We sell pool equipment online, direct to owners of above-ground pools.
We need a corded robot that vacuums the pool floor by itself and survives parcel delivery.

1. It cleans pools up to 9 m across, with floor slopes up to 15 degrees. The way back must differ from the way out.
2. Volume is 20,000 a year. Factory cost is at most 95 US dollars, without deck supply and floating cable.
3. It filters at least 10 cubic metres of water an hour, and holds 1 kg of wet debris. The owner empties it without tools.
4. It runs from our deck supply: 30 V DC, 100 W at most, over 12 m of two-core cable (1.0 mm² cores, 9 mm jacket over a 6 mm sheath). The supply can swap polarity by its timer, or when it sees a 70 mA tone at 22 kHz on those two wires.
5. It must turn back by itself if it starts to climb the wall and leans over 45 degrees.
6. To suit parcel rates, it is at most 480 mm wide, 530 mm long and 310 mm high, and weighs at most 6.5 kg without the floating cable.
7. It is lifted out by one hand while still holding 10 litres of water, a pull of 160 N. It should empty within 30 seconds.
8. It lives in chlorinated water and full sun. Electrical parts are sealed to IP68.
9. A 12 mm test finger must not reach dangerous moving parts, whether the robot is closed or open for emptying.
10. In its carton it survives a drop of 800 mm. Dead drives cause most returns in this trade, so an owner must be able to swap the drive with one cross-head screwdriver.
11. The maker has moulding, a toolroom, sheet-metal work and assembly in house. Outside suppliers offer machining, castings, springs, rubber, textiles, electronics and catalogue parts.

---

**What the slope and the lift ask for**

The robot weighs an estimated 5.46 kg, and about 18.5 N under water. A 15 degree slope therefore asks for 18.5 × sin 15° = 4.8 N of push.

Out of the water, 10 litres and full bags bring the pull to 160 N. That load passes from the handle through the cover to the tub, so the latches are structural.

**Moving without driven wheels**

Driven wheels at 10 m/min turn at 23 rpm on a 140 mm wheel. From a 2,800 rpm pump motor that is a reduction of about 120:1, working in grit, with more shafts to seal. A second motor avoids the long drive line but adds another sealed unit. To save cost under the 95 dollar limit, I chose neither. The pump's own jet pushes the robot instead, and all four wheels run free.

The jet must reverse. One propeller with a diverter needs an actuator and a moving valve under water. I put a propeller on each end of one shaft, each facing its own outlet. One blows its flap open while the other sucks its flap shut. Swapping polarity swaps their roles, so the two supply wires do all the control.

The price is torque. The propeller behind the shut flap takes an estimated 0.12 N m, the blowing one 0.08 and the seals 0.04.

**Pump and motor**

Each propeller is 60 mm across with 36 mm pitch. Without slip it moves 0.036 m × 46.7 rev/s × 2,626 mm² = 4.4 l/s, or 16 m³/h. I expect about 13 through the bags, and about 6 N of thrust along the travel. The jet leaves 24 degrees upward, so it also presses the wheels down.

The motor must give 0.24 N m, which is exactly its rated torque; its peak is 0.5. At 2,800 rpm that is 70 W out of 100 W in. The other 30 W leave through a 66 mm stainless can of about 0.02 m², which lies in the pumped water.

Two 6900 bearings carry the shaft. The propellers push it with about 20 N, against a 30 N wave washer behind each bearing. Two double-lip seals stand at each end, on hard-chromed tracks. O-rings seal the glass-filled PPS end caps, and the can's rims are rolled over them. At peak torque, a fork at each end puts 0.5 / (2 × 0.025) = 10 N on a rib of the cover.

The brush card is also to hold the tilt sender. Past 45 degrees it puts the tone on the supply wires.

**Outlets that guard the blades**

The duct must bend 24 degrees between motor and jet, so it is moulded in two halves that snap together. Its straight end runs 1 mm outside the blade tips.

A grille of twelve vanes straightens the jet and seats the flap. The largest round object that passes between its vanes is about 10 mm. Inside, a trough with 5 mm slots covers the motor. Walls of trough and cover close round each duct, so the blades stay shut in when the cover is off.

**Floor, filter and tub**

Two inlets stand at opposite corners. Each nozzle slides on a guide, and one screw sets its mouth 7 to 17 mm above the floor. A rubber flap keeps dirt in when the pump stops.

Each bag holds about 1 litre: 13,100 mm² in side view × 79 mm. A rigid mesh basket would need another large mould. Polyester felt needs only cutting dies and sewing, which suits the price. A zipper opens the bag for emptying.

The cover's inner wall stands in a rebate of the tub's rim with 0.35 mm of play, and suction draws it down. There is no gasket, and the leak past the bags must still be measured and taken off the flow.

Two umbrella valves under the floor are held shut by suction. Their twelve 12.5 mm holes give 1,470 mm².

**A different way back**

The rear axle lies in two fore-and-aft slots. A locking pin holds one end, and the other shifts at each reversal, by up to 6.5 degrees. With a 335 mm wheelbase that gives a turning radius of 335 / tan 6.5° = 2.9 m. A second hole gives about 4 degrees. Soft lugs stand 8.5 mm out from each tread and turn the robot when they meet a wall.

**Materials and tools**

At 20,000 a year, moulding suits nearly every shaped piece. Tub, cover and outlets are ASA, for the sun. Wheels are PP with TPE treads moulded on. Outlet flaps, rollers and latches are acetal. Axles are stainless tube, sawn to length.

The robot is nearly the same turned end for end, so one set of moulds serves both outlets, both inlets, both propellers and both motor caps. Even so, it needs 29 moulds, and that is the main cost risk.

**Lifting and latching**

Two screws hold the handle, each with 14.5 mm in its boss. As the nose comes up on the rear wheels, the handle takes about 79 N. The cover levers on its rear wall, so the latches share 79 × (182 + 164) / 164 = 167 N, about 85 N each. Seen from the end, the load stands in line with each latch blade, where 85 N over about 57 mm² beside the screw hole is 1.5 MPa. Still to be worked out are the latch's top plate, which bends out to the sills, and the full 160 N when the robot hangs free.

**Cable**

The cable enters through an M16 gland under a soft strain relief. A clamp bar squeezes the sheath from 6 to 5 mm and takes the pull before the watertight plug. Over 12 m the cores have 0.42 ohm, so 3.3 A costs 1.4 V.

**Assembly and a motor swap**

The tub gets its valves, rollers, latches and inlets, then axles, wheels and bags. The cover gets its handles, cable and motor. Each outlet is built on the bench, passed in from outside slightly nose up, and slid over its propeller. The slotted trough goes in last.

To swap the motor, the owner removes four trough screws, four outlet screws and four clamp screws, all cross-head, and pulls one plug. The spare motor comes with its propellers fitted.

**Check against the brief**

1. Slope: to be tested; about 6 N expected against 4.8 N plus the drag of wheels and cable. Different way back: to be tested; the rear axle can skew by up to 6.5 degrees, but only the drag of its wheels shifts it, and the owner must move the pin by hand to change the pattern. Coverage of a 9 m pool: to be tested.
2. Cost: not costed; parts, moulds and labour must be priced before release. The single motor, shared moulds, sewn bags and sawn axles serve it.
3. Flow: to be tested, about 13 m³/h expected. Debris: met, about 2 litres of bag for 1 kg, or about 1 litre. Emptying without tools: met, with two thumb latches and zippers.
4. Supply: 100 W at 30 V leaves no spare rated torque, and the cable's 1.4 V comes off that: the motor gets 95 W of the 100 it needs for 2,800 rpm. Full speed takes a more efficient motor or finer propellers; to be tested.
5. Turning back past 45 degrees: to be tested; the sender's circuit isn't in the model yet.
6. Size: met, 430 × 475 × 277 mm over lugs, wheels and strain relief, and about 436 × 480 mm in plan with the rear axle fully skewed, within 480 × 530 × 310. Mass: 5.46 kg by estimate, to be weighed.
7. The 160 N lift: to be tested. Draining takes an estimated 15 s when level with both valves fully open. Hung by the front handle, most of the water goes to one valve and may take twice as long, the whole 30 s; to be tested, and drains added if it's slower, as the holes have only 2.5 mm between them.
8. IP68, weathering and chlorine, which attacks acetal and nitrile seals: to be tested. Seals wear, and the motor is then exchanged whole.
9. Test finger: met, with 10 mm at the grille and 5 mm at the trough against 12.
10. Carton drop: to be tested; the outermost points at the sides and top are soft TPE, but the carton and its padding must first be designed. Motor swap with one screwdriver: met, twelve screws.
11. Making: met except for the shaft's hard chrome, which needs a plater; all else that is bought is machining, rubber, textiles, electronics and catalogue parts.

design.py (build123d, millimetres) builds the pieces and their assembly, and ends with product, the parts list, where each made piece names the folder of its shop programs. Its other words: bodies: what moves as one, the first standing still; joins: how the copies of a body hold; joints: a tree, each at 0 in the pose drawn; after: joints that move first; holds_by: the pair that keeps a setting, or hand, or load; stops: copies that meet at the end of a range; rolls: how it runs on the floor; cables: drawn only; order: each copy with the way it comes from, and how far; show: about six seconds of the product at work; comes_out: pulls right out; along: threaded on before the wire is fixed; limbs: a latch, tab or flap that bends as part of its piece; yearly: how many are made in a year; spec: the ratings, loads, sizes and flows of such a product; drives: what moves each axis; tools: tool points with their payload. Part 1 of 4:

FILE: design.py
"""Corded jet cleaner for above-ground pools: one sealed motor, two propellers, two flapped outlets, four free wheels.

x runs across the cleaner and y along its travel; the carrying handle is at the front, -y.
"""

from functools import cache
from math import acos, atan2, cos, degrees, hypot, radians, sin, sqrt, tan

from build123d import *


# Mouldings
WALL, RIB = 3, 1.8
DRAFT, RIB_DRAFT, LEAST_DRAFT = 1, 0.6, 0.55
SEAL_PRESS, SEAT_PRESS = 0.09, 0.04  # interference of the shaft seals' moulded seat, and of the armature

# No. 8 tapping screws of 7/16 and 11/16 in, and their holes
SCREW_D, PILOT_D, CLEAR_D, BOSS_D = 4.2, 3.3, 4.6, 8.4
SHORT_SCREW, LONG_SCREW = 11, 17.5

# Axles: 1/2 in tube, with 1 in and 3/4 in washers
WHEEL_R = 70
AXLE_Z, FRONT_Y, REAR_Y = WHEEL_R, -157, 178
AXLE_D, AXLE_WALL, AXLE_PLAY = 12.7, 1.5, 0.4
FRONT_HUB_X, REAR_HUB_X = 171, 167.5  # inner ends of the hubs
LARGE_WASHER, SMALL_WASHER, WASHER_BORE = (25.4, 1.5), (19, 1), 13
BUSH_D, BUSH_PLAY, BUSH_L, BUSH_FLANGE_D, BUSH_FLANGE_T, SPACER_D = 16, 0.25, 10, 20, 1.5, 21
PLUG_HEAD_D, PLUG_HEAD_T, PLUG_STEM_D = 17, 2.6, 3.4  # the fir-tree plug in each end
PLUG_FINS, PLUG_FIN_D, PLUG_FIN_PITCH = 7, 10.4, 3

# Wheel, along its axis from the inner end of the hub
HUB_D, HUB_L = 19, 24
DISH_R, DISH_FOOT, DISH_TOP, DISH_BLEND_R = 49, 4, 22, 16
RIM_R, WHEEL_WALL, WHEEL_RIBS = 64, 2.5, 8
ANCHORS, ANCHOR_R, ANCHOR_W, ANCHOR_L = 12, 55.5, 4.6, 8  # holes through which the tread is keyed
LUG_TURNS = {"front left": 22, "front right": 10, "rear left": 19, "rear right": 0}
CAP_TURNS = {"front left": 0, "front right": 0, "rear left": 60, "rear right": 0}

# Tread
TREAD_FROM, TREAD_TO, TREAD_LIP, TREAD_LIP_R = 11.5, 35.5, 3, 56.5
TREAD_EDGE_R = 68.3  # crowned toward its inner edge
LUGS, LUG_W, LUG_TIP_W, LUG_T, LUG_H = 6, 15, 11, 7.5, 8.5
NOTCHES, NOTCH_W, NOTCH_L, NOTCH_DEPTH = 12, 19, 7, 1.2

# Wheel cap
CAP_R, CAP_WALL, CAP_RING = 56, 2, 3
CAP_SKIRT, CAP_FLOOR, CAP_TOP, CAP_CROWN = 30, 32, 36.5, 39.5
CAP_LOBES, LOBE_R, LOBE_OFFSET, LOBE_BLEND_R = 3, 55, 75, 1.5  # the hollows between the lobes
PRY_W, PRY_L, PRY_DEPTH = 6, 2, 1  # a notch inside the ring, at each lobe's tip
HOOK_W, HOOK_T, HOOK_BARB, CAP_FOOT_W = 7, 1.4, 0.6, 12

# Top housing: plan and rim
LID_X, LID_Y, LID_BOW_R, LID_DRAFT = 162.5, 213, 850, 1.5
SKIRT_Z, SKIRT_SAG, SKIRT_BACK, LEDGE_Z = 56.5, 8, 189, 90
SIDE_Z, ARCH_FROM, ARCH_Z = 79.6, 122, 84

# Top housing: dome
CROWN_Z, CROWN_R, CROWN_SLOPE, RIDGE_Y = 206.5, 170, 17, 25
HIP_FROM, HIP_BLEND_R, HIP_SLOPE, HIP_FOOT_R, HIP_KNEE_R = 98, 190, 32.5, 224, 16
FACE_SLOPE, FACE_KNEE_R = 41.5, 9
FLANK_X, FLANK_Z, FLANK_SLOPE, FLANK_KNEE_R = 104, 181, 48, 22
CREASE_R, PAD_BLEND_R, SHOULDER_BLEND_R, COLLAR_BLEND_R = 8, 3, 6, 5
VENT_D = 3
VENTS = [(s * x, s * y) for x, y in ((0, 61), (28, 0), (136, 135), (136, -135)) for s in (1, -1)]
CABLE_Y, CABLE_SEAT_D, CABLE_BOSS_D, CABLE_BOSS_Z = -15, 40, 33, 211

# Top housing: shoulders and latch windows
SHOULDER_X, SHOULDER_BOW_R, SHOULDER_FRONT, SHOULDER_BACK = 195, 250, -84, 57
SHOULDER_Z, SHOULDER_SLOPE, SHOULDER_CORNER_R, SHOULDER_EDGE_R = 143.5, 8, 13, 9
WINDOW_IN, WINDOW_OUT, WINDOW_L, WINDOW_R, WELL_WALL = 145.5, 180, 74, 5, 2.6
SILL_Z, SILL_W, SILL_T, SILL_FROM, SILL_TO = 138.6, 5, 7, 20, 31
SILL_LIP_W, SILL_LIP_H = 2, 1.2  # the tab's tooth drops behind this lip

# Top housing: ribs, and the guides that centre it on the tub
LID_RIB, FOOT_GAP = 2.4, 0.5
MOTOR_STOP_W, MOTOR_STOP_UP, MOTOR_STOP_GAP = 11, 23, 0.3
BULKHEAD_Y, BULKHEAD_PLAY = 72, 0.2  # a wall of lid and screen round each shroud centres it, and keeps fingers out
LEAD_IN_X, LEAD_IN_Y, LEAD_IN_Z, LEAD_IN_W, LEAD_IN_H = 125, 101, 104, 8, 15

# Suction chamber: the tub's wall runs on round a bay under each outlet, and the lid's wall stands in a rebate of its level rim
CHAMBER_X, CHAMBER_Y, BAY_X, BAY_Y, BAY_WALL, BAY_DRAIN_X, BAY_DRAIN_W = 141.7, 122.7, 69, 166, 3.6, -9, 8
REBATE_Z, REBATE_LIP, LID_TIP, LID_PLAY = 116, 1.3, 1.4, 0.35

# Outlets: each outline is a rounded triangle (width, height, lower radius, top radius)
OUTLET_Y, OUTLET_Z, OUTLET_TILT = -114.5, 166.5, 24  # the jet points up, which presses the wheels down
LAND_Y, LAND_Z, LAND_SLOPE, LAND, LAND_W = -157.5, 140.5, 42.5, (130, 98, 27, 42), 3.5
MOUTH_Y, MOUTH_Z, MOUTH_SLOPE, MOUTH = -161.5, 148, 51, (119, 83, 22, 38)
COLLAR = [(0, 0, 1.5), (1.5, 4.5, 4.5), (3.8, 9, 10.5), (10.5, 13, 21)]  # sections under the land: depth, tilt, flare

# Bezel and flap, along the jet
BEZEL_WALL, THROAT_R, THROAT_FRONT, SEAT = 2.3, 31, 2.4, -2.9
POCKET_W, POCKET_FROM, POCKET_TOP = 48, 12, 32  # the flap swings up into it
FLAP_D, FLAP_T, FLAP_SWING = 60, 3, 72
FLAP_NECK_W, FLAP_NECK_FROM = 28, 23.7  # its shoulders are notched to pass the hinge lugs
HINGE_UP, HINGE_OUT, HINGE_L = 28.6, SEAT + 0.1 + FLAP_T / 2, 42
HINGE_SLOT_W, HINGE_LUG_FROM = 41, 26
POST_X, POST_UP, POST_FROM, POST_TO = 48, -20, 3, 27  # two posts are screwed to ears of the lid
LID_EAR_T, LID_EAR_H, LID_EAR_IN, HANGER_FROM, HANGER_TO = 3.5, 15, 41.5, -135, -118

# Grille, flow ring and duct
GRILLE_D, GRILLE_BORE, GRILLE_BACK, GRILLE_HUB_D = 66.6, 55, -12, 11
GRILLE_KEY_W, GRILLE_KEY_T, GRILLE_KEY_L = 4, 2.4, 1.2
VANES, VANE_T = 12, 1.5
RING_D, RING_WALL, RING_AT, RING_L, RING_PIN_W, RING_PIN_T = 44, 2, -14.3, 4, 3, 2
DUCT_WALL, DUCT_BEND_FROM, DUCT_BEND_R, DUCT_PILOT, DUCT_LAP = 2.4, -16.5, 37, 1.8, 2
SHROUD_L, SHROUD_LIP_R = 19, 1.8  # the duct's straight end covers the blades, 1 clear of their tips
CLASP_AT, CLASP_L, CLASP_W, CLASP_T, CLASP_BAR, CLASP_BARB = -5, 8.5, 9, 1.3, 2.4, 0.55
DUCT_SCREW_X, DUCT_BOSS_TO, DUCT_EAR_W, DUCT_EAR_T = 41.5, 22, 13, 2.5
EAR_AT = SEAT - DUCT_SCREW_X * tan(radians(LEAST_DRAFT))
MOTOR_Z = OUTLET_Z + DUCT_BEND_FROM * sin(radians(OUTLET_TILT)) - DUCT_BEND_R * (1 - cos(radians(OUTLET_TILT)))  # in line with both ducts

# Carrying handle
HANDLE_Y, HANDLE_Z = -182.5, 117.7
HANDLE_L, HANDLE_W, HANDLE_H, HANDLE_WALL = 214, 28.5, 35, 2.5
HANDLE_BOW_R, HANDLE_EDGE_R, HANDLE_END_R, HANDLE_END_LEAN = 490, 11.5, 9, 14
GRIP_L, GRIP_T, STRIP_EDGE_T, STRIP_T = 146, 13.5, 1.8, 3.8
HANDLE_SCREW_X = 88
PEGS, PEG_D, PEG_L, PEG_LAND = (-48, 0, 48), 4, 7, 2.6  # the strip's pegs, which are welded in their bosses

# Side handles, which also serve as bumpers
BUMPER_Y, BUMPER_Z, BUMPER_L, BUMPER_H, BUMPER_END_H = -15.5, 126.5, 123, 27, 15
BUMPER_T, BUMPER_WALL, BUMPER_BEVEL, BUMPER_PITCH = 12, 2.2, 3, 42
BUMPER_CLIPS = [BUMPER_Y + k * BUMPER_PITCH for k in (-1, 0, 1)]
TREE_HOLE, TREE_STEM_D, TREE_FIN_D, TREE_PITCH, TREE_L = 4.8, 3, 5.6, 1.5, 9.5  # each end of their fir-tree clips

# Strain relief, up from the crown
BELL_D, BELL_WAIST, BELL_TOP, BELL_FLATS = 38, 10.5, 34.5, 29
RELIEF_D, RELIEF_H, RELIEF_BORE = 20, 70, 11
RELIEF_LIPS, RELIEF_LIP_R, RELIEF_LIP_W = 3, 9.1, 6
RELIEF_RINGS, RING_PITCH, RING_DEPTH = 6, 5.2, 2.4

# Motor can and end caps, along the motor's axis from its middle
CAN_D, CAN_WALL = 66, 1.5
CAN_LIP, CAN_LIP_BEND, CAN_LIP_R = 0.6, 1.5, 30.2  # each rim is bored thin, and rolled in over the cap's rounded flange
CAN_CONE_AT, CAN_CONE = 40.5, 20  # the O-ring's lead-in
SPIGOT_AT, SPIGOT_WALL, END_WALL_FROM, END_WALL_TO, NOSE_D, WEB_BORE = 33, 3.6, 44, 47, 29, 16
CAN_END = END_WALL_TO + CAN_LIP
BEARING_BORE, BEARING_D, BEARING_W, BEARING_AT, BEARING_PLAY = 10, 22, 6, 40, 0.02  # 6900; its outer ring slides in the cap
WAVE_D, WAVE_BORE, WAVE_T, WAVE_H = 21.6, 17.8, 0.3, 1.2  # wave washer, 2.06 high when free: 30 N
WEB_AT, WEB_T = BEARING_AT + BEARING_W + WAVE_H, 2
SEAL_BORE, SEAL_D, OUTER_SEAL_D, SEAL_W = 8, 22, 24, 7  # rotary shaft seals 8 x 22 x 7 and 8 x 24 x 7, DIN 3760: one behind the other, packed with grease
SEAL_AT, SEAL_LEAD_IN = WEB_AT + WEB_T, 0.8
OUTER_SEAL_AT = SEAL_AT + SEAL_W + SEAL_LEAD_IN
ORING_CORD, GROOVE_FROM, GROOVE_W, GROOVE_DEPTH = 2, 36.5, 2.8, 1.6  # O-ring 59 x 2, squeezed by a fifth
CAN_PLAY = 0.14  # of the stator, the board and the end caps in the can
KEY_W, KEY_L = 4, 3.6  # the lug by which an end cap keys the board and the stator
FORK_GAP, FORK_T, FORK_FROM, FORK_TO, FORK_H = 2.8, 2, 22, 28, 4  # forks that key the motor on the lid's ribs
PORT_R, PORT_D, ELBOW_D, ELBOW_AT, ELBOW_L = 21, 8, 11, 55, 15

# Stator, armature and brush card
YOKE_WALL, MAGNET_BORE, MAGNET_FROM, MAGNET_TO, MAGNET_GAP = 3, 43, -31, 13, 14
ARMATURE_D, STACK_FROM, STACK_TO, POLES = 42, -28, 10, 12
WINDING_D, WINDING_L, COMMUTATOR_D, COMMUTATOR_TO, COMMUTATOR_CONE = 34, 8, 20, 31, 6.5
BOARD_D, BOARD_BORE, BOARD_T = 62.7, 21, 1.6
BOARD_AT = SPIGOT_AT - BOARD_T  # its rim lies between the stator and the rear cap
BRUSH_TURN, BRUSH_W, BRUSH_BOX_W, BRUSH_BOX_FROM, BRUSH_BOX_TO, BRUSH_BOX_H, BRUSH_PINS = 135, 5, 6.2, 11.5, 25, 8, (15, 22)
LEAD_X, LEAD_PITCH, PLATED_D = 24.5, 5, 1.6
SLACK_R, SLACK_AT = 22, 40.3  # the cores lie in one turn round the rear bearing, so that they are soldered before the cap goes on

# Shaft: it steps down from the armature to the bearing, the seals, the propeller and an M5 thread, so that each clears what lies outside it
SHAFT_D, SHAFT_END, SHAFT_CHAMFER = 12, 83.5, 0.5
TRACK_FROM, TRACK_CONE = BEARING_AT + BEARING_W + SHAFT_CHAMFER, 20  # the seals' track, and their lead-in
JOURNAL_D, JOURNAL_FROM, JOURNAL_END, SHAFT_FLAT = 7, 66.5, 73.5, 2.7  # the propeller's seat
SHAFT_THREAD_D, SHAFT_PITCH = 5, 0.8
THREAD_RELIEF_D, THREAD_RELIEF_W, GRIND_RELIEF, GRIND_RELIEF_W = 3.9, 2, 0.4, 1

# Propellers: one blows while the other turns behind its shut flap, so the blades are narrow, cambered and of fine pitch
PROPELLER_D, PROPELLER_HUB_D, PROPELLER_L, PROPELLER_AT, PROPELLER_SEAT = 60, 16, 15.5, 67, 75.5
BLADES, BLADE_PITCH, BLADE_SPAN, BLADE_CAMBER, BLADE_TIP_R = 3, 36, 40, 1.2, 5
BLADE_ROOT_T, BLADE_TIP_T, BLADE_THINNING = 3.2, 1.8, 0.5  # thickness in the middle of the chord, and the share of it that the edges lose
BLADE_FROM = PROPELLER_HUB_D / 2 - 1.2

# Motor clamps and screen
CLAMP_X, CLAMP_Y, CLAMP_Z = 43.5, 36, 180
CLAMP_W, CLAMP_T, CLAMP_EAR_T, CLAMP_RIB_W, CLAMP_RIB_H = 13, 3, 4, 3.2, 2.5
SCREEN_L, SCREEN_T, SCREEN_X = 228, 2, 78
SCREEN_FLOOR_X, SCREEN_Z, SCREEN_SIDE_X, SCREEN_FLANGE_Z = 28, 112, 61, 152
SCREEN_SCREW_X, SCREEN_SCREW_Y = 72, 62
SCREEN_SLOTS, SCREEN_PITCH, SCREEN_SLOT_W = 24, 9, 5
SIDE_SLOTS, FLOOR_SLOTS = [(4, 17), (20, 33), (36, 48)], [(-24, -10), (-7, 7), (10, 24)]  # from, to

# Cable, gland M16 x 1.5, cord clamp, connector and its clip
FLOAT_CABLE_D, SHEATH_D, LEAD_D, CORE_D = 9, 6, 5, 1.8  # foam jacket; the sheath under it, 2 x 1.0 mm2; the motor's lead, 2 x 0.75 mm2
GLAND_D, GLAND_HOLE, GLAND_THREAD, GLAND_AF, GLAND_H = 16, 16.2, 8, 19, 23
GLAND_HEX, GLAND_CAP_FROM, GLAND_CAP_TO = 5.5, 7.5, 15  # it lies in water on both sides, and needs no sealing ring
GLAND_NUT_AF, GLAND_NUT_T = 22, 5
CORD_BEND_R, CORD_BEND_Z, CORD_FALL = 3 * SHEATH_D, 210, 20  # under the gland the cable turns aside, and falls past the motor
CORD_CLAMP_X, CORD_PITCH, CORD_GAP = 33, 18, 5
CORD_BAR_L, CORD_BAR_W, CORD_BAR_T, CORD_JAW_H = 27, 9, 4, 2.4
PLUG_D, PLUG_L, PLUG_X = 13, 18, 56.5
CLIP_T, CLIP_W, CLIP_REACH, CLIP_Y = 1.4, 12, 14, 13

# Bottom housing: tub
DECK_Z, FLOOR_Z, FOOT_Z = SIDE_Z, 26, 23
TUB_X, TUB_Y, TUB_Z, TUB_CORNER_R, TUB_FLOOR_R, TUB_DRAFT = 141, 122, 122, 8, 4, 0.7
TUB_RIB_T, TUB_RIB_H, TUB_RIB_Z = 2.4, 3, 110
END_RIBS, SIDE_RIBS = range(-30, 125, 14), range(-45, 91, 27)
FLOOR_SPOKES, FLOOR_RINGS, FLOOR_RIB_H = {0: 100, 90: 60, 135: 100}, (8.5, 45), 3  # each spoke's angle and length, in one half
SPRUE_PIP_D = 4.5

# Drains, between the bags: the suction holds an umbrella valve shut under each; out of the pool they empty the tub in about 15 s
DRAIN_Y, DRAIN_HOLES, DRAIN_HOLE_D, DRAIN_PITCH_R = 88, 6, 12.5, 15
UMBRELLA_D, UMBRELLA_T, UMBRELLA_STEM_D = 50, 1.2, 5

# Bottom housing: apron, side pods and grab bows
APRON_X, APRON_Y, APRON_CORNER_R, APRON_STEP_Y, APRON_END_Z = 158.5, 194, 8, 129, 57.5
HORN_X, HORN_Y, WAIST_X, WAIST_Y, HORN_R, BUMPER_LIP_T = 85, 200, 55, 189.5, 30, 2.6
POD_STEP_Z, POD_Z, PANEL_Z, PANEL_FOOT_L, PANEL_TOP_L, PANEL_R = 74.5, 85, 60, 112, 68, 30
POD_BEAD_H, POD_BEAD_T = 3, 1.6
BOW_FROM, BOW_TO, BOW_L, BOW_Z, BOW_R, BOW_T = 169, 180, 92, 133, 30, 4.2

# Steering: the rear axle lies in two slots, with a fixed pin at the front of each.
# The locking pin goes into one of two holes on either side
SLOT_FROM, SLOT_TO, SLOT_X, THRUST_X = 133.5, 188, 140, 163
STEER_X, STEER_PIN_X, FIXED_PIN_Y, PIN_HOLES_Y = -156, 148, 134, (166.5, 155)
PIN_D, PIN_HEAD_D, PIN_BARB, PIN_SPLIT, PIN_SPLIT_W = 6, 10, 0.55, 12, 2.2
LOCK_D, LOCK_NECK_D, LOCK_HEAD_D, LOCK_SPLIT_W, LOCK_WEB = 8, 9.3, 12, 4, 3
LOCK_BARB, LOCK_BARB_W, LOCK_RAMP = 0.65, 4, 25
LOCK_TAB_H, LOCK_EYE_Z, LOCK_SLEEVE_D, LOCK_SLEEVE_Z = 14, 9.5, 12.6, DECK_Z + 9
TETHER_Y, TETHER_Z, TETHER_EYE_T = 135, DECK_Z - 13, 1.5
LEDGE_BOTTOM = AXLE_Z - (AXLE_D + AXLE_PLAY) / 2 - WALL  # underside of the slots

# Rollers that keep the tub from grounding
ROLLER_X, ROLLER_Y, ROLLER_Z = 148.3, 101, 36
ROLLER_D, ROLLER_W, ROLLER_WEB, ROLLER_HUB_D, ROLLER_HUB_L, ROLLER_PIN_D = 44, 6, 3, 12, 14.4, 7.2

# Locking tabs, and the towers that they are screwed to
TAB_IN, TAB_OUT, TAB_L, TAB_Z, TAB_T, TAB_SWING = 146.3, 176.8, 72, 140, 3, 7.5
TAB_PAD_W, TAB_PAD_H = 10, 0.9
TOOTH_W, TOOTH_H = 1.5, 0.9  # it passes 0.5 over the sills, and hooks behind their lips when the lid is lifted
SCOOP_L, SCOOP_W, SCOOP_DEPTH = 34, 10, 7
ZIGZAG_AT, ZIGZAG_PITCH, ZIGZAG_SWING, ZIGZAG_W, ZIGZAG_H, ZIGZAG_LEGS = (10, 15), 6, 2.5, 1.8, 0.7, 10
BLADE_X, TOWER_Z = 149, 99  # the blade stands in line with the sills' lips, so that a pull on the lid does not bend it
TAB_BLADE_W, TAB_BLADE_T, TAB_GUSSET_Y, TAB_GUSSET_H = 26, 2.4, 9, 12

# Inlets; an inlet's z runs with the water. Each nozzle slides on a guide, and one screw clamps it 7 to 17 above the floor
INLET_X, INLET_Y, INLET_Z, INLET_TILT, INLET_POCKET_X, INLET_MOUTH_Z = -90, -94, 62, 45, -44, 17
NOZZLE_W, NOZZLE_H, NOZZLE_R, NOZZLE_WALL, NOZZLE_LIP_D, NOZZLE_SKID_D = 68, 44, 4, 2.2, 5, 8
NOZZLE_TOP, NOZZLE_RIM, NOZZLE_TRAVEL, NOZZLE_SCREW_AT = -3.5, 2, 14, -26.5
GUIDE_L, GUIDE_WALL, GUIDE_PLAY = 31, 2, 0.3
FLANGE_W, FLANGE_FROM, FLANGE_TO, FLANGE_T, FLANGE_R = 84, -33, 43, 2.5, 6
INLET_SCREW_X, INLET_SCREW_Y, INLET_BOSS_H = 22, 37.5, 12.5
VALVE_T, VALVE_W, VALVE_H, VALVE_R, VALVE_HINGE, VALVE_SWING = 1.5, 66, 42.5, 4, 23, 65
TAIL_W, TAIL_TO, TAIL_HOLE_D, TAIL_HOLE_Y, TAIL_SQUEEZE = 30, 40, 4, 35, 0.25  # the flap's tail, under the collar
NECK_W, NECK_H, NECK_R, NECK_WALL, NECK_FROM, NECK_TO, NECK_LIP = 78, 60, 15, 2, 18, 35, 2.5
NECK_BOW_R = 100  # all four sides are bowed, so that the bag's elastic presses all round

# Filter bags: a gusset and two sides, cut flat and sewn, with a zipper on top and an elastic cuff. They are drawn filled
BAG_T, BAG_W, BAG_SEAM, SEAM_GAP, BAG_FOLD_R = 1, 81, 10, 0.5, 1
BAG_MOUTH_H, BAG_MOUTH_FROM, BAG_MOUTH_TO = 66, 41, 51  # along the inlet
BAG_BELLY_Y, BAG_END_Y, BAG_FLOOR_Z = 10, 110, 33
ZIPPER_Y, ZIPPER_L, ZIPPER_W, ZIPPER_TAPE = 15, 160, 6, 9
ELASTIC_FROM, ELASTIC_TO, ELASTIC_T = 21, 49, 1


# Modelling aids


def slope(angle):
    return tan(radians(angle))


def tilted(y, z, angle):
    """A plane through (0, y, z) that rises toward the back at that angle and faces forward and up."""
    return Plane((0, y, z), x_dir=(1, 0, 0), z_dir=(0, -sin(radians(angle)), cos(radians(angle))))


def rounded_polygon(corners, inset=0):
    """A face through corners (x, y) or (x, y, radius), drawn in by inset."""
    points = [Vector(c[:2]) for c in corners]
    sense = 1 if sum(a.cross(b).Z for a, b in zip(points, points[1:] + points[:1])) > 0 else -1
    moved = []
    for before, here, after, corner in zip(points[-1:] + points, points, points[1:] + points[:1], corners):
        a, b = (here - before).normalized(), (after - here).normalized()
        radius = corner[2] - (inset if sense * a.cross(b).Z > 0 else -inset) if len(corner) == 3 else 0
        moved.append((here + Vector(0, 0, sense * inset).cross(a + b) / (1 + a.dot(b)), radius))
    with BuildSketch() as shape:
        Polygon(*[(p.X, p.Y) for p, _ in moved], align=None)
        for p, radius in moved:
            if radius > 0:
                fillet(shape.vertices().sort_by_distance(p)[0], radius)
    face = shape.face()
    return face if face.normal_at().Z > 0 else -face


def triangle(width, height, low_r, top_r, inset=0):
    """The outlets' outline, standing on y = 0."""
    low, top = Vector(width / 2 - low_r, low_r), Vector(0, height - top_r)
    lean = degrees(atan2((top - low).Y, (top - low).X) - acos((low_r - top_r) / (top - low).length))
    out, low_r, top_r = Vector(1, 0).rotate(Axis.Z, lean), low_r - inset, top_r - inset
    right = [low + (0, -low_r), low + (low_r, 0), low + out * low_r, top + out * top_r]
    left = [Vector(-p.X, p.Y) for p in right]
    with BuildSketch() as shape:
        with BuildLine():
            Line(left[0], right[0])
            ThreePointArc(*right[:3])
            Line(right[2], right[3])
            ThreePointArc(right[3], top + (0, top_r), left[3])
            Line(left[3], left[2])
            ThreePointArc(left[2], left[1], left[0])
        make_face()
    return shape.face()


OUTLET = tilted(OUTLET_Y, OUTLET_Z, 90 - OUTLET_TILT)  # z along the jet
LAND_PLANE, MOUTH_PLANE = tilted(LAND_Y, LAND_Z, LAND_SLOPE), tilted(MOUTH_Y, MOUTH_Z, MOUTH_SLOPE)
HANDLE_PLANE = tilted(HANDLE_Y, HANDLE_Z, FACE_SLOPE)
INLET = tilted(INLET_Y, INLET_Z, -INLET_TILT).shift_origin((INLET_X, INLET_Y, INLET_Z))
MOTOR = tilted(0, MOTOR_Z, -90)  # z toward the back
HALF_TURN = Rot(0, 0, 180)
ENDS, SIDES = (Location(), HALF_TURN), (1, -1)


def turned(corners):
    """A solid of revolution about z, from corners (r, z) or (r, z, radius)."""
    with BuildPart() as body:
        revolve(Plane.XZ * rounded_polygon(corners), Axis.Z)
    return body.part


def peg(d, z0, z1, draft=RIB_DRAFT):
    """A round post from z0, where it is d across, that narrows toward z1."""
    return turned([(0, z0), (d / 2, z0), (d / 2 - abs(z1 - z0) * slope(draft), z1), (0, z1)])


def block(x0, x1, y0, y1, z0, z1, draft=RIB_DRAFT, radius=0):
    """A block on that rectangle at z0, that narrows toward z1."""
    with BuildPart() as body:
        for z, lean in ((z0, 0), (z1, abs(z1 - z0) * slope(draft))):
            with BuildSketch(Plane.XY.offset(z)), Locations(((x0 + x1) / 2, (y0 + y1) / 2)):
                w, h = abs(x1 - x0) - 2 * lean, abs(y1 - y0) - 2 * lean
                RectangleRounded(w, h, max(radius - lean, 0.3)) if radius else Rectangle(w, h)
        loft(ruled=True)
    return body.part


def bar(plane, corners, start, end):
    """A prism through corners on that plane, from start to end along its normal."""
    with BuildPart() as body:
        extrude(plane.offset(start) * rounded_polygon(corners), end - start, plane.z_dir)
    return body.part


def across(side, x, y, z):
    """A plane at (side * x, y, z) whose z points out of that side, and whose y points up."""
    return Plane((side * x, y, z), x_dir=(0, side, 0), z_dir=(side, 0, 0))


def creases(part, least=6):
    """The edges at which two faces meet at more than that angle."""
    faces = {}
    for face in part.faces():
        for edge in face.edges():
            faces.setdefault(edge, []).append(face)
    return ShapeList(e for e, f in faces.items() if len(f) == 2 and f[0].normal_at(e @ 0.5).get_angle(f[1].normal_at(e @ 0.5)) > least)


def mirrored(corners):
    """Corners of one side, followed by their mirror images."""
    return [*corners, *[(-c[0], *c[1:]) for c in corners[::-1]]]


def doubled(corners):
    """Corners (r, z) of one end, followed by those of the other."""
    return [*corners, *[(c[0], -c[1], *c[2:]) for c in corners[::-1]]]


def both_sides(shape):
    return [shape, shape.mirror(Plane.YZ)]


def screw_slot(at):
    """A hole for a screw through a wall that slopes at about 45 degrees, long enough to be drawn straight up."""
    return block(at.X - CLEAR_D / 2 - 0.1, at.X + CLEAR_D / 2 + 0.1, at.Y - 2.85, at.Y + 2.85, at.Z + 6, at.Z - 6, radius=CLEAR_D / 2)


# The skin of the top housing

CROWN_APEX = CROWN_Z + CROWN_R * (1 / cos(radians(CROWN_SLOPE)) - 1)


def hip_z(r):
    """Height of the dome's two slopes at r from its ridge, before their corners are rounded."""
    return CROWN_APEX - min(r, HIP_FROM) * slope(CROWN_SLOPE) - max(r - HIP_FROM, 0) * slope(HIP_SLOPE)


def crown_z(x, y):
    r = hypot(x, max(abs(y) - RIDGE_Y, 0))
    return hip_z(r) if r > CROWN_R * sin(radians(CROWN_SLOPE)) else CROWN_Z - CROWN_R + sqrt(CROWN_R**2 - r**2)


def hip_profile(inset):
    """Section across the ridge: crown, two slopes and the ledge at their foot."""
    knee = HIP_FOOT_R - 6
    hip = [(HIP_FROM, hip_z(HIP_FROM), HIP_BLEND_R), (knee, hip_z(knee), HIP_KNEE_R), (HIP_FOOT_R, LEDGE_Z, 3), (300, LEDGE_Z), (300, 0)]
    return rounded_polygon([(0, CROWN_APEX, CROWN_R), *mirrored(hip)], inset)


def flank_profile(inset):
    """The two side walls, and the flat flanks above them."""
    side_x = LID_X - (FLANK_Z - (LID_X - FLANK_X) * slope(FLANK_SLOPE) - SIDE_Z) * slope(LID_DRAFT)
    foot = (LID_X + (SIDE_Z + 5) * slope(LID_DRAFT), -5)
    knee = (side_x, FLANK_Z - (side_x - FLANK_X) * slope(FLANK_SLOPE), FLANK_KNEE_R)
    return rounded_polygon(mirrored([foot, knee, (FLANK_X - 40, FLANK_Z + 40 * slope(FLANK_SLOPE))]), inset)


def behind_front(inset):
    """All that lies behind the bowed front skirt and the sloping face above it."""
    top = LEDGE_Z - 1 + 160 * slope(FACE_SLOPE)
    face = [(-LID_Y - (LEDGE_Z + 10) * slope(LID_DRAFT), -11), (-LID_Y, LEDGE_Z - 1, FACE_KNEE_R), (160 - LID_Y, top), (360, top), (360, -11)]
    bow_axis = Axis((0, LID_BOW_R - LID_Y, 0), (0, 0, 1))
    with BuildPart() as room:
        revolve((Plane.YZ * rounded_polygon(face, inset)).rotate(bow_axis, -40), bow_axis, 80)
    return room.part


def dome(inset):
    """The hipped dome: a ridge with turned ends, cut by two bowed end faces and two flanks."""
    with BuildPart() as hip_end:
        with BuildSketch(Plane.XZ):
            add(hip_profile(inset))
            split(bisect_by=Plane.YZ)
        revolve(axis=Axis.Z, revolution_arc=180)
        add(Pos(0, -RIDGE_Y) * HALF_TURN * behind_front(inset), mode=Mode.INTERSECT)
    with BuildPart() as body:
        extrude(Plane.XZ * hip_profile(inset), RIDGE_Y, both=True)
        add([turn * Pos(0, RIDGE_Y) * hip_end.part for turn in ENDS])
        extrude(Plane.XZ * flank_profile(inset), 300, both=True, mode=Mode.INTERSECT)
        fillet(creases(body.part).filter_by(lambda e: e.bounding_box().max.Z > FOOT_Z), CREASE_R - inset)
    return body.part


def collar(inset):
    """The raised land that an outlet stands on, flaring out into the dome."""
    with BuildPart() as body:
        loft([
            LAND_PLANE.offset(-depth - inset) * Rot(-tilt, 0, 0) * triangle(LAND[0], LAND[1] + tilt / 4, *LAND[2:], 0.6 * inset - flare)
            for depth, tilt, flare in COLLAR
        ])
    return body.part


def shoulder_plan(inset):
    """Plan of the right shoulder, and of the pod under it."""
    with BuildSketch() as plan:
        with Locations((SHOULDER_X - SHOULDER_BOW_R, 0)):
            Circle(SHOULDER_BOW_R - inset)
        with Locations((FLANK_X, SHOULDER_FRONT + inset)):
            Rectangle(SHOULDER_X, SHOULDER_BACK - SHOULDER_FRONT - 2 * inset, align=Align.MIN, mode=Mode.INTERSECT)
        fillet(plan.vertices().filter_by(lambda v: v.X > LID_X), SHOULDER_CORNER_R - inset)
    return plan.face()


SHOULDER_TOP = Plane((SHOULDER_X, 0, SHOULDER_Z), x_dir=(0, 1, 0), z_dir=(sin(radians(SHOULDER_SLOPE)), 0, cos(radians(SHOULDER_SLOPE))))


def shoulder(inset):
    with BuildPart() as body:
        loft([Pos(0, 0, z) * shoulder_plan(inset + (z - BUMPER_Z) * slope(DRAFT)) for z in (0, FLANK_Z)])
        split(bisect_by=SHOULDER_TOP.offset(-inset), keep=Keep.BOTTOM)
        fillet(body.faces().sort_by(Axis.Z)[-1].edges().filter_by(lambda e: e.center().X > FLANK_X + 1), SHOULDER_EDGE_R - inset)
    return body.part


def handle_pad(inset):
    """The flat pad under the carrying handle."""
    with BuildPart() as body:
        for depth, flare in ((0, 2), (12, 14)):
            with BuildSketch(HANDLE_PLANE.offset(-depth - inset)):
                RectangleRounded(HANDLE_L + 2 * flare - inset, HANDLE_W + 2 * flare - inset, HANDLE_EDGE_R + flare - inset / 2)
        loft()
    return body.part


def finger_hollow(inset):
    """The dish in the pad, under the grip."""
    with BuildPart() as hollow:
        for height, shrink in ((1, 0), (-4, 7)):
            with BuildSketch(HANDLE_PLANE.offset(height - inset)):
                SlotOverall(GRIP_L - 2 - 2 * shrink + 0.6 * inset, HANDLE_W - 2 * shrink + 0.6 * inset)
        loft(ruled=True)
    return hollow.part


@cache
def lid_skin(inset):
    """The outside of the top housing as one solid, or the room that lies inset under it."""
    with BuildPart() as skin:
        add(dome(inset))
        for swelling, blend in ((handle_pad(inset), PAD_BLEND_R), *[(side, SHOULDER_BLEND_R) for side in both_sides(shoulder(inset))]):
            add(swelling)
            fillet(skin.edges(Select.NEW).filter_by(lambda e: e.bounding_box().max.Z > FOOT_Z), blend + inset)
        for turn in ENDS:
            add(turn * collar(inset))
            fillet(skin.edges(Select.NEW), COLLAR_BLEND_R)
        add(finger_hollow(inset), mode=Mode.SUBTRACT)
    return skin.part


# Top housing


def under_lid():
    """All that lies below the rim of the top housing, which sags at the ends and arches over the axles."""
    sag_r = (LID_X**2 + SKIRT_SAG**2) / (2 * SKIRT_SAG)
    rim = [(SKIRT_BACK + 4, FOOT_Z), (SKIRT_BACK - 1, ARCH_Z, 4), (ARCH_FROM + 5, ARCH_Z), (ARCH_FROM, SIDE_Z)]
    with BuildPart() as below:
        with BuildSketch(Plane.XZ):
            with Locations((0, -50)):
                Rectangle(600, SKIRT_Z + 53, align=(Align.CENTER, Align.MIN))
            with Locations((0, SKIRT_Z - SKIRT_SAG + sag_r)):
                Circle(sag_r, mode=Mode.SUBTRACT)
        extrude(amount=300, both=True)
        add(bar(Plane.YZ, mirrored(rim), -300, 300))
    return below.part


def shoulder_x(y, inset=0):
    return SHOULDER_X - SHOULDER_BOW_R + sqrt((SHOULDER_BOW_R - inset) ** 2 - y**2)


def cable_boss():
    top = [(CABLE_BOSS_D / 2, CROWN_Z), (CABLE_BOSS_D / 2 - 0.1, CABLE_BOSS_Z, 1), (0, CABLE_BOSS_Z)]
    return Pos(0, CABLE_Y) * turned([(0, CROWN_Z - 6), (CABLE_SEAT_D / 2 + 4, CROWN_Z - 6), (CABLE_SEAT_D / 2 - 0.5, CROWN_Z), *top])


def outlet_opening():
    """The hole in the front land, drafted both ways from the middle of the wall."""
    rows = ((-9, 0.2), (-WALL / 2 / cos(radians(LAND_SLOPE)), 0), (5, 0.2))
    with BuildPart() as hole:
        loft([Pos(0, 0, z) * (LAND_PLANE * triangle(*LAND, LAND_W - flare)) for z, flare in rows], ruled=True)
    return hole.part


def latch_window():
    """The window in the right shoulder."""
    return block(WINDOW_IN - 0.3, WINDOW_OUT + 0.3, -WINDOW_L / 2 - 0.3, WINDOW_L / 2 + 0.3, TAB_Z + 17, SILL_Z - SILL_T - 1, DRAFT, WINDOW_R)


def latch_sills():
    """The two sills that the right tab hooks over; their undersides push it aside as the lid comes down."""
    root, tip, floor = WINDOW_IN - 1, WINDOW_IN + SILL_W, SILL_Z - SILL_LIP_H
    lip = [(root, floor), (tip - SILL_LIP_W - 0.05, floor), (tip - SILL_LIP_W, SILL_Z), (tip, SILL_Z)]
    ramp = [(tip, SILL_Z - 0.8), (WINDOW_IN + 0.3, SILL_Z - SILL_T), (root, SILL_Z - SILL_T)]
    return [bar(Plane.XZ, [*lip, *ramp], s * SILL_FROM, s * SILL_TO) for s in SIDES]


def cord_z(x):
    """Height of the cable where it falls from its bend under the gland toward the plug."""
    return CORD_BEND_Z - CORD_BEND_R / cos(radians(CORD_FALL)) - (x - CORD_BEND_R) * slope(CORD_FALL)


CLAMP_BOSSES = [(sx * CLAMP_X, sy * CLAMP_Y, CLAMP_Z) for sx in SIDES for sy in SIDES]
SCREEN_BOSSES = [(sx * SCREEN_SCREW_X, sy * SCREEN_SCREW_Y, SCREEN_FLANGE_Z + SCREEN_T) for sx in SIDES for sy in SIDES]
PLUG_Y, PLUG_Z = CABLE_Y + CORD_BEND_R + PLUG_L, cord_z(PLUG_X)
CLIP_BOSS = (PLUG_X - CLIP_REACH, CLIP_Y, PLUG_Z + PLUG_D / 2 + CLIP_T)
CORD_BAR_Z = cord_z(CORD_CLAMP_X) - CORD_GAP / 2 - CORD_JAW_H
CORD_BOSSES = [(CORD_CLAMP_X, CABLE_Y + s * CORD_PITCH / 2, CORD_BAR_Z) for s in SIDES]
LID_BOSSES = [*CLAMP_BOSSES, *SCREEN_BOSSES, CLIP_BOSS, *CORD_BOSSES]
RIM_INSET = (REBATE_Z - DECK_Z) * slope(LEAST_DRAFT)  # of the chamber's outside at the rebate
SHROUD_R = THROAT_R + DUCT_WALL


def chamber(inset, z0, z1, draft=LEAST_DRAFT):
    """The suction chamber's plan with its two bays, drawn in by inset at z0, and narrowing toward z1."""
    quarter = [(CHAMBER_X, CHAMBER_Y, TUB_CORNER_R), (BAY_X, CHAMBER_Y, WALL), (BAY_X, BAY_Y, TUB_CORNER_R)]
    with BuildPart() as body:
        loft([Pos(0, 0, z) * rounded_polygon(doubled(mirrored(quarter)), inset + abs(z - z0) * slope(draft)) for z in (z0, z1)], ruled=True)
    return body.part


def suction_wall():
    """Stands in the rebate of the tub's rim, where the suction draws it down."""
    outside = RIM_INSET + REBATE_LIP + LID_PLAY
    with BuildPart() as wall:
        add(chamber(outside, REBATE_Z, FLANK_Z, -LEAST_DRAFT))
        add(chamber(outside + LID_TIP, REBATE_Z - 1, FLANK_Z + 1), mode=Mode.SUBTRACT)
    return wall.part


def lead_in(wall, top):
    """A guide's edge (distance from the middle, z): over the tub's lip, down its wall, and out along a ramp."""
    edge = wall - RIM_INSET + LID_PLAY
    over_lip = [(edge - WALL, top), (edge - WALL, TUB_Z + 1), (edge - 0.1, TUB_Z + 1)]
    return [*over_lip, (edge + 0.1, LEAD_IN_Z), (edge + LEAD_IN_W, LEAD_IN_Z - LEAD_IN_H)]


def lid_guides():
    """They centre the lid from 8 aside, before its skirts, sills and wall meet anything."""
    t, top, foot = LID_RIB / 2, SHOULDER_Z + 6, DECK_Z + FOOT_GAP
    side, end = lead_in(CHAMBER_X, top), lead_in(CHAMBER_Y, top)
    side += [(side[-1][0] + 0.2, foot), (LID_X + 2, foot), (LID_X + 2, top)]
    end += [(end[-1][0] + 2, end[-1][1]), (end[-1][0] + 3, top)]
    with BuildPart() as guides:
        for s in SIDES:
            add(bar(Plane.XZ, side, -LID_Y, LID_Y) & block(0, 300, s * LEAD_IN_Y - t, s * LEAD_IN_Y + t, top - 10, foot, LEAST_DRAFT))
            add(bar(Plane.YZ, end, -LID_X, LID_X) & block(s * LEAD_IN_X - t, s * LEAD_IN_X + t, 0, 300, top, foot, LEAST_DRAFT))
    return [turn * guides.part for turn in ENDS]


def lid_ribs():
    """All that hangs from the skin."""
    t, well_y = LID_RIB / 2, WINDOW_L / 2 + WELL_WALL
    with BuildPart() as bulkheads:
        add([block(-SCREEN_SCREW_X, SCREEN_SCREW_X, s * BULKHEAD_Y - t, s * BULKHEAD_Y + t, CROWN_Z, MOTOR_Z + 1) for s in SIDES])
        add(MOTOR * peg(2 * (SHROUD_R + BULKHEAD_PLAY), -SCREEN_L, SCREEN_L, 0), mode=Mode.SUBTRACT)
    with BuildPart() as ribs:
        # two saddles for the motor
        add([block(-CLAMP_X, CLAMP_X, s * CLAMP_Y - t, s * CLAMP_Y + t, CROWN_Z, CLAMP_Z + 1) for s in SIDES])
        add(MOTOR * peg(CAN_D, -CAN_END, CAN_END, 0), mode=Mode.SUBTRACT)
        add(bulkheads.part)
        for s in SIDES:
            # a stop at each end of the motor, and a rib for each flange of the screen
            add(block(-t, t, s * (CAN_END + MOTOR_STOP_GAP), s * (CAN_END + MOTOR_STOP_W), CROWN_Z, MOTOR_Z + MOTOR_STOP_UP))
            add(block(s * SCREEN_SCREW_X - t, s * SCREEN_SCREW_X + t, -SCREEN_L / 2, SCREEN_L / 2, crown_z(SCREEN_SCREW_X, 0), SCREEN_FLANGE_Z + SCREEN_T))
            # the well of the latch window
            add(block(s * (WINDOW_IN - WELL_WALL), s * (WINDOW_OUT - 6), -well_y, well_y, TAB_Z + 14, SILL_Z - SILL_T, radius=WINDOW_R + 2))
        # the upper jaw of the cord clamp
        add(block(CORD_CLAMP_X - t, CORD_CLAMP_X + t, CABLE_Y - CORD_PITCH / 2, CABLE_Y + CORD_PITCH / 2, CROWN_Z, cord_z(CORD_CLAMP_X) + CORD_GAP / 2))
        add([Pos(x, y) * peg(BOSS_D + 0.2, crown_z(x, y) + 2, z) for x, y, z in LID_BOSSES])
        add([suction_wall(), *lid_guides()])
        add(lid_skin(WALL / 2), mode=Mode.INTERSECT)
    return ribs.part


def under_opening(grown, draft):
    """What lies plumb under the front opening, from the middle of the lid's wall down."""
    top, depth = -WALL / 2 / cos(radians(LAND_SLOPE)), 50
    with BuildPart() as shaft:
        loft([Pos(0, 0, top - z) * (LAND_PLANE * triangle(*LAND, LAND_W - grown + z * slope(draft))) for z in (0, depth)], ruled=True)
    return shaft.part


def ear_room():
    return block(LID_EAR_IN, LID_X, HANGER_FROM, HANGER_TO, CROWN_Z, DECK_Z)


def outlet_ears():
    """Two forked ears that hang inside the front opening, behind the outlet's posts."""
    back, low, fork = POST_FROM - LID_EAR_T, POST_UP - LID_EAR_H / 2, CLEAR_D / 2
    slot = mirrored([(fork + 0.2, low - 1), (fork, POST_UP + fork, fork - 0.1)])
    with BuildPart() as ears:
        add(under_opening(LID_RIB + 0.6, DRAFT))  # a hanger along the opening's edge, and the ear on it
        add(under_opening(0.05, DRAFT) - OUTLET * block(0, LID_X, low - 1, low + LID_EAR_H, back - 1, POST_FROM, 0), mode=Mode.SUBTRACT)
        add(ear_room() & OUTLET * block(0, LID_X, low, LID_X, back, LID_X, 0), mode=Mode.INTERSECT)
        add(OUTLET * Pos(POST_X, 0) * bar(Plane.XY, slot, back - 1, POST_FROM + 1), mode=Mode.SUBTRACT)
    return both_sides(ears.part)


def shoulder_holes(side):
    return [across(side, shoulder_x(y), y, BUMPER_Z) * peg(TREE_HOLE + 0.45, 20, -7) for y in BUMPER_CLIPS]


def make_top_housing():
    with BuildPart() as lid:
        # the shell
        add(lid_skin(0))
        add(cable_boss())
        add([lid_skin(WALL), under_lid()], mode=Mode.SUBTRACT)
        add(lid_ribs())
        # the gland's hole, and a pocket with two flats that hold its nut
        flats = block(-BELL_D, BELL_D, -GLAND_NUT_AF / 2 - 0.35, GLAND_NUT_AF / 2 + 0.35, CROWN_Z - 8, CABLE_BOSS_Z)
        add(Pos(0, CABLE_Y) * (peg(CABLE_BOSS_D - 5, CROWN_Z - 8, CABLE_BOSS_Z - WALL, DRAFT) & flats), mode=Mode.SUBTRACT)
        with Locations((0, CABLE_Y, CABLE_BOSS_Z)):
            Cylinder(GLAND_HOLE / 2, 3 * WALL, mode=Mode.SUBTRACT)
        # outlets and latch windows
        add([turn * hole for hole in (outlet_opening(), latch_window()) for turn in ENDS], mode=Mode.SUBTRACT)
        add([turn * piece for piece in (*outlet_ears(), *latch_sills()) for turn in ENDS])
        # air vents, and holes for screws and clips
        add([Pos(x, y) * peg(VENT_D, crown_z(x, y) + 6, crown_z(x, y) - 8, 0) for x, y in VENTS], mode=Mode.SUBTRACT)
        add([screw_slot(HANDLE_PLANE.from_local_coords((s * HANDLE_SCREW_X, 0, -WALL / 2))) for s in SIDES], mode=Mode.SUBTRACT)
        add([Pos(x, y) * peg(PILOT_D + 0.1, z, crown_z(x, y) - WALL - 0.8, LEAST_DRAFT) for x, y, z in LID_BOSSES], mode=Mode.SUBTRACT)
        add([hole for s in SIDES for hole in shoulder_holes(s)], mode=Mode.SUBTRACT)
    return lid.part


# Outlet: bezel, flap, grille, flow ring and duct, all with z along the jet

BEZEL_LAND, BEZEL_MOUTH = (Plane(OUTLET.location.inverse() * plane.location) for plane in (LAND_PLANE, MOUTH_PLANE))


def throat(radius, depth):
    """The round seat of the flap, in six arcs that match the mouth's six edges."""
    marks = [-125, -55, 15, 42, 138, 165, 235]
    arcs = [[Vector(radius, 0, depth).rotate(Axis.Z, t) for t in (a, (a + b) / 2, b)] for a, b in zip(marks, marks[1:])]
    return Face(Wire([Edge.make_three_point_arc(*arc) for arc in arcs]))


def bezel_skirt(inset):
    """The outside of the bezel, from the land to the mouth, or the room under it."""
    with BuildPart() as skirt:
        loft([BEZEL_LAND.offset(-inset / 4) * triangle(*LAND, 0.9 * inset), BEZEL_MOUTH.offset(-0.9 * inset) * triangle(*MOUTH, 0.85 * inset)], ruled=True)
    return skirt.part


def bezel_funnel(grown):
    """The flared passage from the throat to the mouth, or the outside of its wall."""
    mouth = BEZEL_MOUTH.offset(0.1 - 0.7 * grown) * triangle(*MOUTH, 2 - 0.65 * grown)
    with BuildPart() as funnel:
        loft([throat(THROAT_R + 0.9 * grown, THROAT_FRONT - 0.7 * grown), mouth], ruled=True)
    return funnel.part


def make_outlet_bezel():
    pocket, slot, hinge, groove = POCKET_W / 2, HINGE_SLOT_W / 2, HINGE_L / 2 + 0.3, FLAP_T / 2 + 0.25
    with BuildPart() as bezel:
        add(bezel_skirt(0))
        add(bezel_skirt(BEZEL_WALL), mode=Mode.SUBTRACT)
        add(bezel_funnel(BEZEL_WALL))
        add(peg(2 * (THROAT_R + BEZEL_WALL), THROAT_FRONT, SEAT))
        add(block(-pocket - 2.2, pocket + 2.2, POCKET_FROM, POCKET_TOP + 2, THROAT_FRONT + 13, SEAT, radius=4))
        # bosses for the duct, and posts for the lid's ears
        add([Pos(s * DUCT_SCREW_X, 0) * peg(BOSS_D, DUCT_BOSS_TO, EAR_AT) for s in SIDES])
        add([Pos(s * POST_X, POST_UP) * peg(BOSS_D, POST_TO, POST_FROM) for s in SIDES])
        # the passage
        add(bezel_funnel(0), mode=Mode.SUBTRACT)
        add(peg(2 * THROAT_R, THROAT_FRONT, SEAT - 1), mode=Mode.SUBTRACT)
        # the flap's pocket, and the groove that its hinge pin lies in
        add(block(-pocket, pocket, POCKET_FROM, POCKET_TOP, THROAT_FRONT, 30, -DRAFT, radius=4), mode=Mode.SUBTRACT)
        for half, top in ((slot, HINGE_LUG_FROM), (FLAP_NECK_W / 2 + 0.5, HINGE_UP + groove + 0.3)):
            add(block(-half, half, POCKET_FROM, top, THROAT_FRONT + 1, SEAT - 1, radius=1), mode=Mode.SUBTRACT)
        add(block(-hinge, hinge, HINGE_UP - groove, HINGE_UP + groove, SEAT, SEAT + FLAP_T + 0.3), mode=Mode.SUBTRACT)
        # pilot holes
        add([Pos(s * DUCT_SCREW_X, 0) * peg(PILOT_D, EAR_AT, EAR_AT + SHORT_SCREW - 1) for s in SIDES], mode=Mode.SUBTRACT)
        add([Pos(s * POST_X, POST_UP) * peg(PILOT_D + 0.05, POST_FROM, POST_FROM + LONG_SCREW - LID_EAR_T + 0.6) for s in SIDES], mode=Mode.SUBTRACT)
    return bezel.part

def make_outlet_flap():
    """Heavier than water, so that it falls shut when the jet stops."""
    with BuildPart() as flap:
        add(turned([(0, -FLAP_T / 2), (FLAP_D / 2, -FLAP_T / 2), (FLAP_D / 2 - 0.1, FLAP_T / 2, 1), (0, FLAP_T / 2)]))
        split(bisect_by=Plane.XZ.offset(-FLAP_NECK_FROM))
        add(block(-FLAP_NECK_W / 2, FLAP_NECK_W / 2, FLAP_NECK_FROM - 1, HINGE_UP, -FLAP_T / 2, FLAP_T / 2))
        with Locations((0, HINGE_UP)):  # hinge pin
            Cylinder(FLAP_T / 2 - 0.05, HINGE_L, rotation=(0, 90, 0))
    return flap.part


GRILLE_PARTING = SEAT - 2  # the back of its front flange


def make_outlet_grille():
    """The flap's seat; its vanes straighten the jet and keep fingers from the propeller."""
    r, hub, bore, middle, back = GRILLE_D / 2, GRILLE_HUB_D / 2, GRILLE_BORE / 2, GRILLE_PARTING, GRILLE_BACK
    with BuildPart() as grille:
        add(turned([(bore, SEAT), (r - 0.05, SEAT), (r, middle), (r - 0.1, back), (r - 2.2, back), (r - 2.4, middle), (bore - 0.05, middle)]))
        add(turned([(0, SEAT - 0.5), (hub - 0.05, SEAT - 0.5), (hub, middle), (hub - 0.1, back), (hub - 1.9, back), (hub - 2, middle - 0.5), (0, middle - 0.5)]))
        add([turn * block(r - 1, r + GRILLE_KEY_L, -GRILLE_KEY_W / 2, GRILLE_KEY_W / 2, middle, middle - GRILLE_KEY_T) for turn in ENDS])  # a key for each half of the duct
        with PolarLocations(0, VANES, 180 / VANES):
            add(bar(Plane.YZ, mirrored([(VANE_T / 2 - 0.2, SEAT - 0.6), (VANE_T / 2, middle), (VANE_T / 2 - 0.2, back)]), hub - 1, r - 1))
    return grille.part


def make_flow_ring():
    r, w, t = RING_D / 2, RING_PIN_W / 2, RING_PIN_T / 2
    with BuildPart() as flow_ring:
        add(turned([(r - RING_WALL, 0), (r - RING_WALL + 0.3, -RING_L / 2), (r - 0.3, -RING_L / 2), (r, 0), (r - 0.3, RING_L / 2), (r - RING_WALL + 0.3, RING_L / 2)]))
        for turn in ENDS:  # an arm and its pin, for each half of the duct
            add(turn * block(r - 1, THROAT_R - 0.2, -w - 1, w + 1, -t, t, 0))
            add(turn * block(r, THROAT_R + DUCT_WALL - 0.2, -w, w, -t, t, 0))
    return flow_ring.part


DUCT_BEND = Axis((0, DUCT_BEND_R, DUCT_BEND_FROM), (1, 0, 0))
SHROUD = Pos(DUCT_BEND.position) * Rot(OUTLET_TILT, 0, 0) * Pos(0, -DUCT_BEND_R)  # the elbow's inner end, on the motor's axis
CLASPS = [SHROUD * Pos(0, 0, CLASP_AT) * Rot(turn, 0, 0) for turn in (0, 180)]  # over and under the shroud
CLASP_FLOOR, CLASP_CATCH, CLASP_BARB_W = SHROUD_R + 0.1, 0.1 - CLASP_L, CLASP_W - 2 * CLASP_BAR - 0.4


def duct_tube(grown, past=0):
    """The bore of seat, elbow and shroud, or their outside; past lets it run on beyond both ends."""
    seat, step, r = GRILLE_D / 2 + 0.2 + grown, GRILLE_BACK - 0.1 - 0.8 * grown, THROAT_R + grown
    front = SEAT + DUCT_PILOT + past
    with BuildPart() as tube:
        add(turned([(0, front), (seat, front), (seat, step + 0.1), (r, step), (r, DUCT_BEND_FROM), (0, DUCT_BEND_FROM)]))
        with BuildSketch(Plane.XY.offset(DUCT_BEND_FROM)):
            Circle(r)
        revolve(axis=DUCT_BEND, revolution_arc=OUTLET_TILT)
        add(SHROUD * peg(2 * r, 0, -SHROUD_L - past, 0))
    return tube.part


def duct_hollows():
    """The bore, the rounded lip that leads the water in, and the right half's pocket for the grille's key."""
    lip, end = THROAT_R + SHROUD_LIP_R, -SHROUD_L - 0.2
    w, t = GRILLE_KEY_W / 2 + 0.15, GRILLE_KEY_T / 2 + 0.15
    with BuildPart() as mouth:
        add(peg(2 * lip, end - 1, end + SHROUD_LIP_R, 0))
        with Locations((0, 0, end + SHROUD_LIP_R)):
            Torus(lip + 0.02, SHROUD_LIP_R, mode=Mode.SUBTRACT)
    pocket = across(1, GRILLE_D / 2 - 1, 0, GRILLE_PARTING - GRILLE_KEY_T / 2) * block(-w, w, -t, t, 0, GRILLE_KEY_L + 1.2)
    return [duct_tube(0, 1), SHROUD * mouth.part, pocket]


def duct_lap(grown, depth):
    """The duct's section out to the middle of its wall, carried on past the joint face."""
    joint = duct_tube(DUCT_WALL / 2 + grown, grown).split(Plane.YZ).faces().filter_by(Axis.X).group_by(Axis.X)[0]
    with BuildPart() as lap:
        extrude(joint, depth, (-1, 0, 0))
    return lap.part


def duct_half():
    """What both halves have, built on the right."""
    lean, tip, fork = slope(LEAST_DRAFT), DUCT_SCREW_X + 5, CLEAR_D / 2
    ear, w, t = DUCT_EAR_T / 2 + lean * (DUCT_SCREW_X - THROAT_R), RING_PIN_W / 2 + 0.1, RING_PIN_T / 2 + 0.1
    with BuildPart() as duct:
        add(duct_tube(DUCT_WALL))
        add(across(1, THROAT_R, 0, EAR_AT - DUCT_EAR_T / 2) * block(-DUCT_EAR_W / 2, DUCT_EAR_W / 2, -ear, ear, 0, tip - THROAT_R, LEAST_DRAFT))
        split(bisect_by=Plane.YZ)
        add(duct_hollows(), mode=Mode.SUBTRACT)
        # both ends lean back from the joint face, for draft; the lower part of the front end is a pilot round the bezel's throat
        split(bisect_by=Plane((0, 0, SEAT + DUCT_PILOT), z_dir=(-lean, 0, -1)))
        split(bisect_by=Plane(SHROUD * Plane((0, 0, -SHROUD_L), z_dir=(-lean, 0, 1)).location))
        add(bar(Plane.XZ, [(0, SEAT), (tip, SEAT - tip * lean), (tip, 0), (0, 0)], 2 - POCKET_FROM, -GRILLE_D), mode=Mode.SUBTRACT)
        with BuildSketch(Plane.XY.offset(SEAT)):  # the ear is forked for its screw
            add(rounded_polygon(doubled([(DUCT_SCREW_X - fork, fork, 2.2), (tip + 1, fork + 0.1)])))
        extrude(amount=-2 * DUCT_EAR_T, mode=Mode.SUBTRACT)
        add(across(1, THROAT_R - 1, 0, RING_AT) * block(-w, w, -t, t, 0, 8, 0), mode=Mode.SUBTRACT)  # hole for the flow ring's pin
    return duct.part


def clasp_window():
    """The opening of a loop, from its catch to beyond its root."""
    w = CLASP_W / 2 - CLASP_BAR
    return Plane.YZ * block(SHROUD_R - 2, SHROUD_R + 4, -w, w, -CLASP_L, CLASP_L, -LEAST_DRAFT)


def make_right_duct():
    """The inner half of its wall laps into the left half, and two loops snap over that half's barbs."""
    half, floor, top, nose = duct_half(), CLASP_FLOOR, CLASP_FLOOR + CLASP_T, -CLASP_L - CLASP_BAR
    loop = [(nose, top - 0.11), (nose, floor + 0.35), (nose + 1, floor + 0.1), (0, floor), (0, SHROUD_R - 1), (7, SHROUD_R - 1.5), (5, top - 0.1), (0, top)]
    with BuildPart() as lap:
        extrude(half.faces().filter_by(Axis.X).group_by(Axis.X)[0], DUCT_LAP, (-1, 0, 0))
        add(duct_lap(0, DUCT_LAP), mode=Mode.INTERSECT)
    with BuildPart() as clasp:
        add(bar(Plane.XY, loop, -CLASP_W, CLASP_W))
        add(bar(Plane.XZ, doubled([(nose, CLASP_W / 2 - 0.11), (0, CLASP_W / 2), (CLASP_L, CLASP_W / 2 - 0.1)]), 0, -2 * top), mode=Mode.INTERSECT)
        add(clasp_window(), mode=Mode.SUBTRACT)
    with BuildPart() as duct:
        add([half, lap.part, *[at * clasp.part for at in CLASPS]])
    return duct.part


def make_left_duct():
    crest, catch, w = CLASP_FLOOR + CLASP_BARB, CLASP_CATCH, CLASP_BARB_W / 2
    barb = [(0, SHROUD_R - 0.5), (0, SHROUD_R - 0.02), (catch + 1, crest), (catch, crest), (catch, SHROUD_R - 1.5)]
    with BuildPart() as duct:
        add(duct_half())
        mirror(about=Plane.YZ, mode=Mode.REPLACE)
        add(duct_lap(0.05, DUCT_LAP + 0.1), mode=Mode.SUBTRACT)
        add([at * bar(Plane.XY, barb, -w, w) for at in CLASPS])
    return duct.part


# Handles and strain relief

HANDLE_AXIS = Axis((0, 0, HANDLE_H - HANDLE_BOW_R), (0, 1, 0))


def bowed(section, arc=32):
    """A section (y, z), swept along the bow of the carrying handle."""
    with BuildPart() as body:
        revolve((Plane.YZ * section).rotate(HANDLE_AXIS, -arc / 2), HANDLE_AXIS, arc)
    return body.part


def handle_body(inset):
    """The carrying handle as a full bar, or the room inside it."""
    with BuildPart() as body:
        add(bowed(rounded_polygon(mirrored([(HANDLE_W / 2 + 0.6, -15), (HANDLE_W / 2 - 0.6, HANDLE_H, HANDLE_EDGE_R)]), inset)))
        with BuildSketch(Plane.XZ):
            add(rounded_polygon(mirrored([(HANDLE_L / 2 - z * slope(HANDLE_END_LEAN), z) for z in (-5, HANDLE_H + 10)]), inset))
        extrude(amount=HANDLE_W, both=True, mode=Mode.INTERSECT)
        fillet(creases(body.part).filter_by(lambda e: e.bounding_box().max.Z > 0), HANDLE_END_R - inset)
    return body.part


def under_handle():
    """The pad that the handle stands on, and the hand's room under its grip."""
    with BuildPart() as room:
        with BuildSketch(Plane.XZ):
            with Locations((0, HANDLE_H - HANDLE_BOW_R)):
                Circle(HANDLE_BOW_R - GRIP_T)
            add(rounded_polygon(mirrored([(GRIP_L / 2 + 0.5, -1), (GRIP_L / 2 - 0.2, HANDLE_H)])), mode=Mode.INTERSECT)
            Rectangle(2 * HANDLE_L, 60, align=(Align.CENTER, Align.MAX))
        extrude(amount=80, both=True)
    return room.part
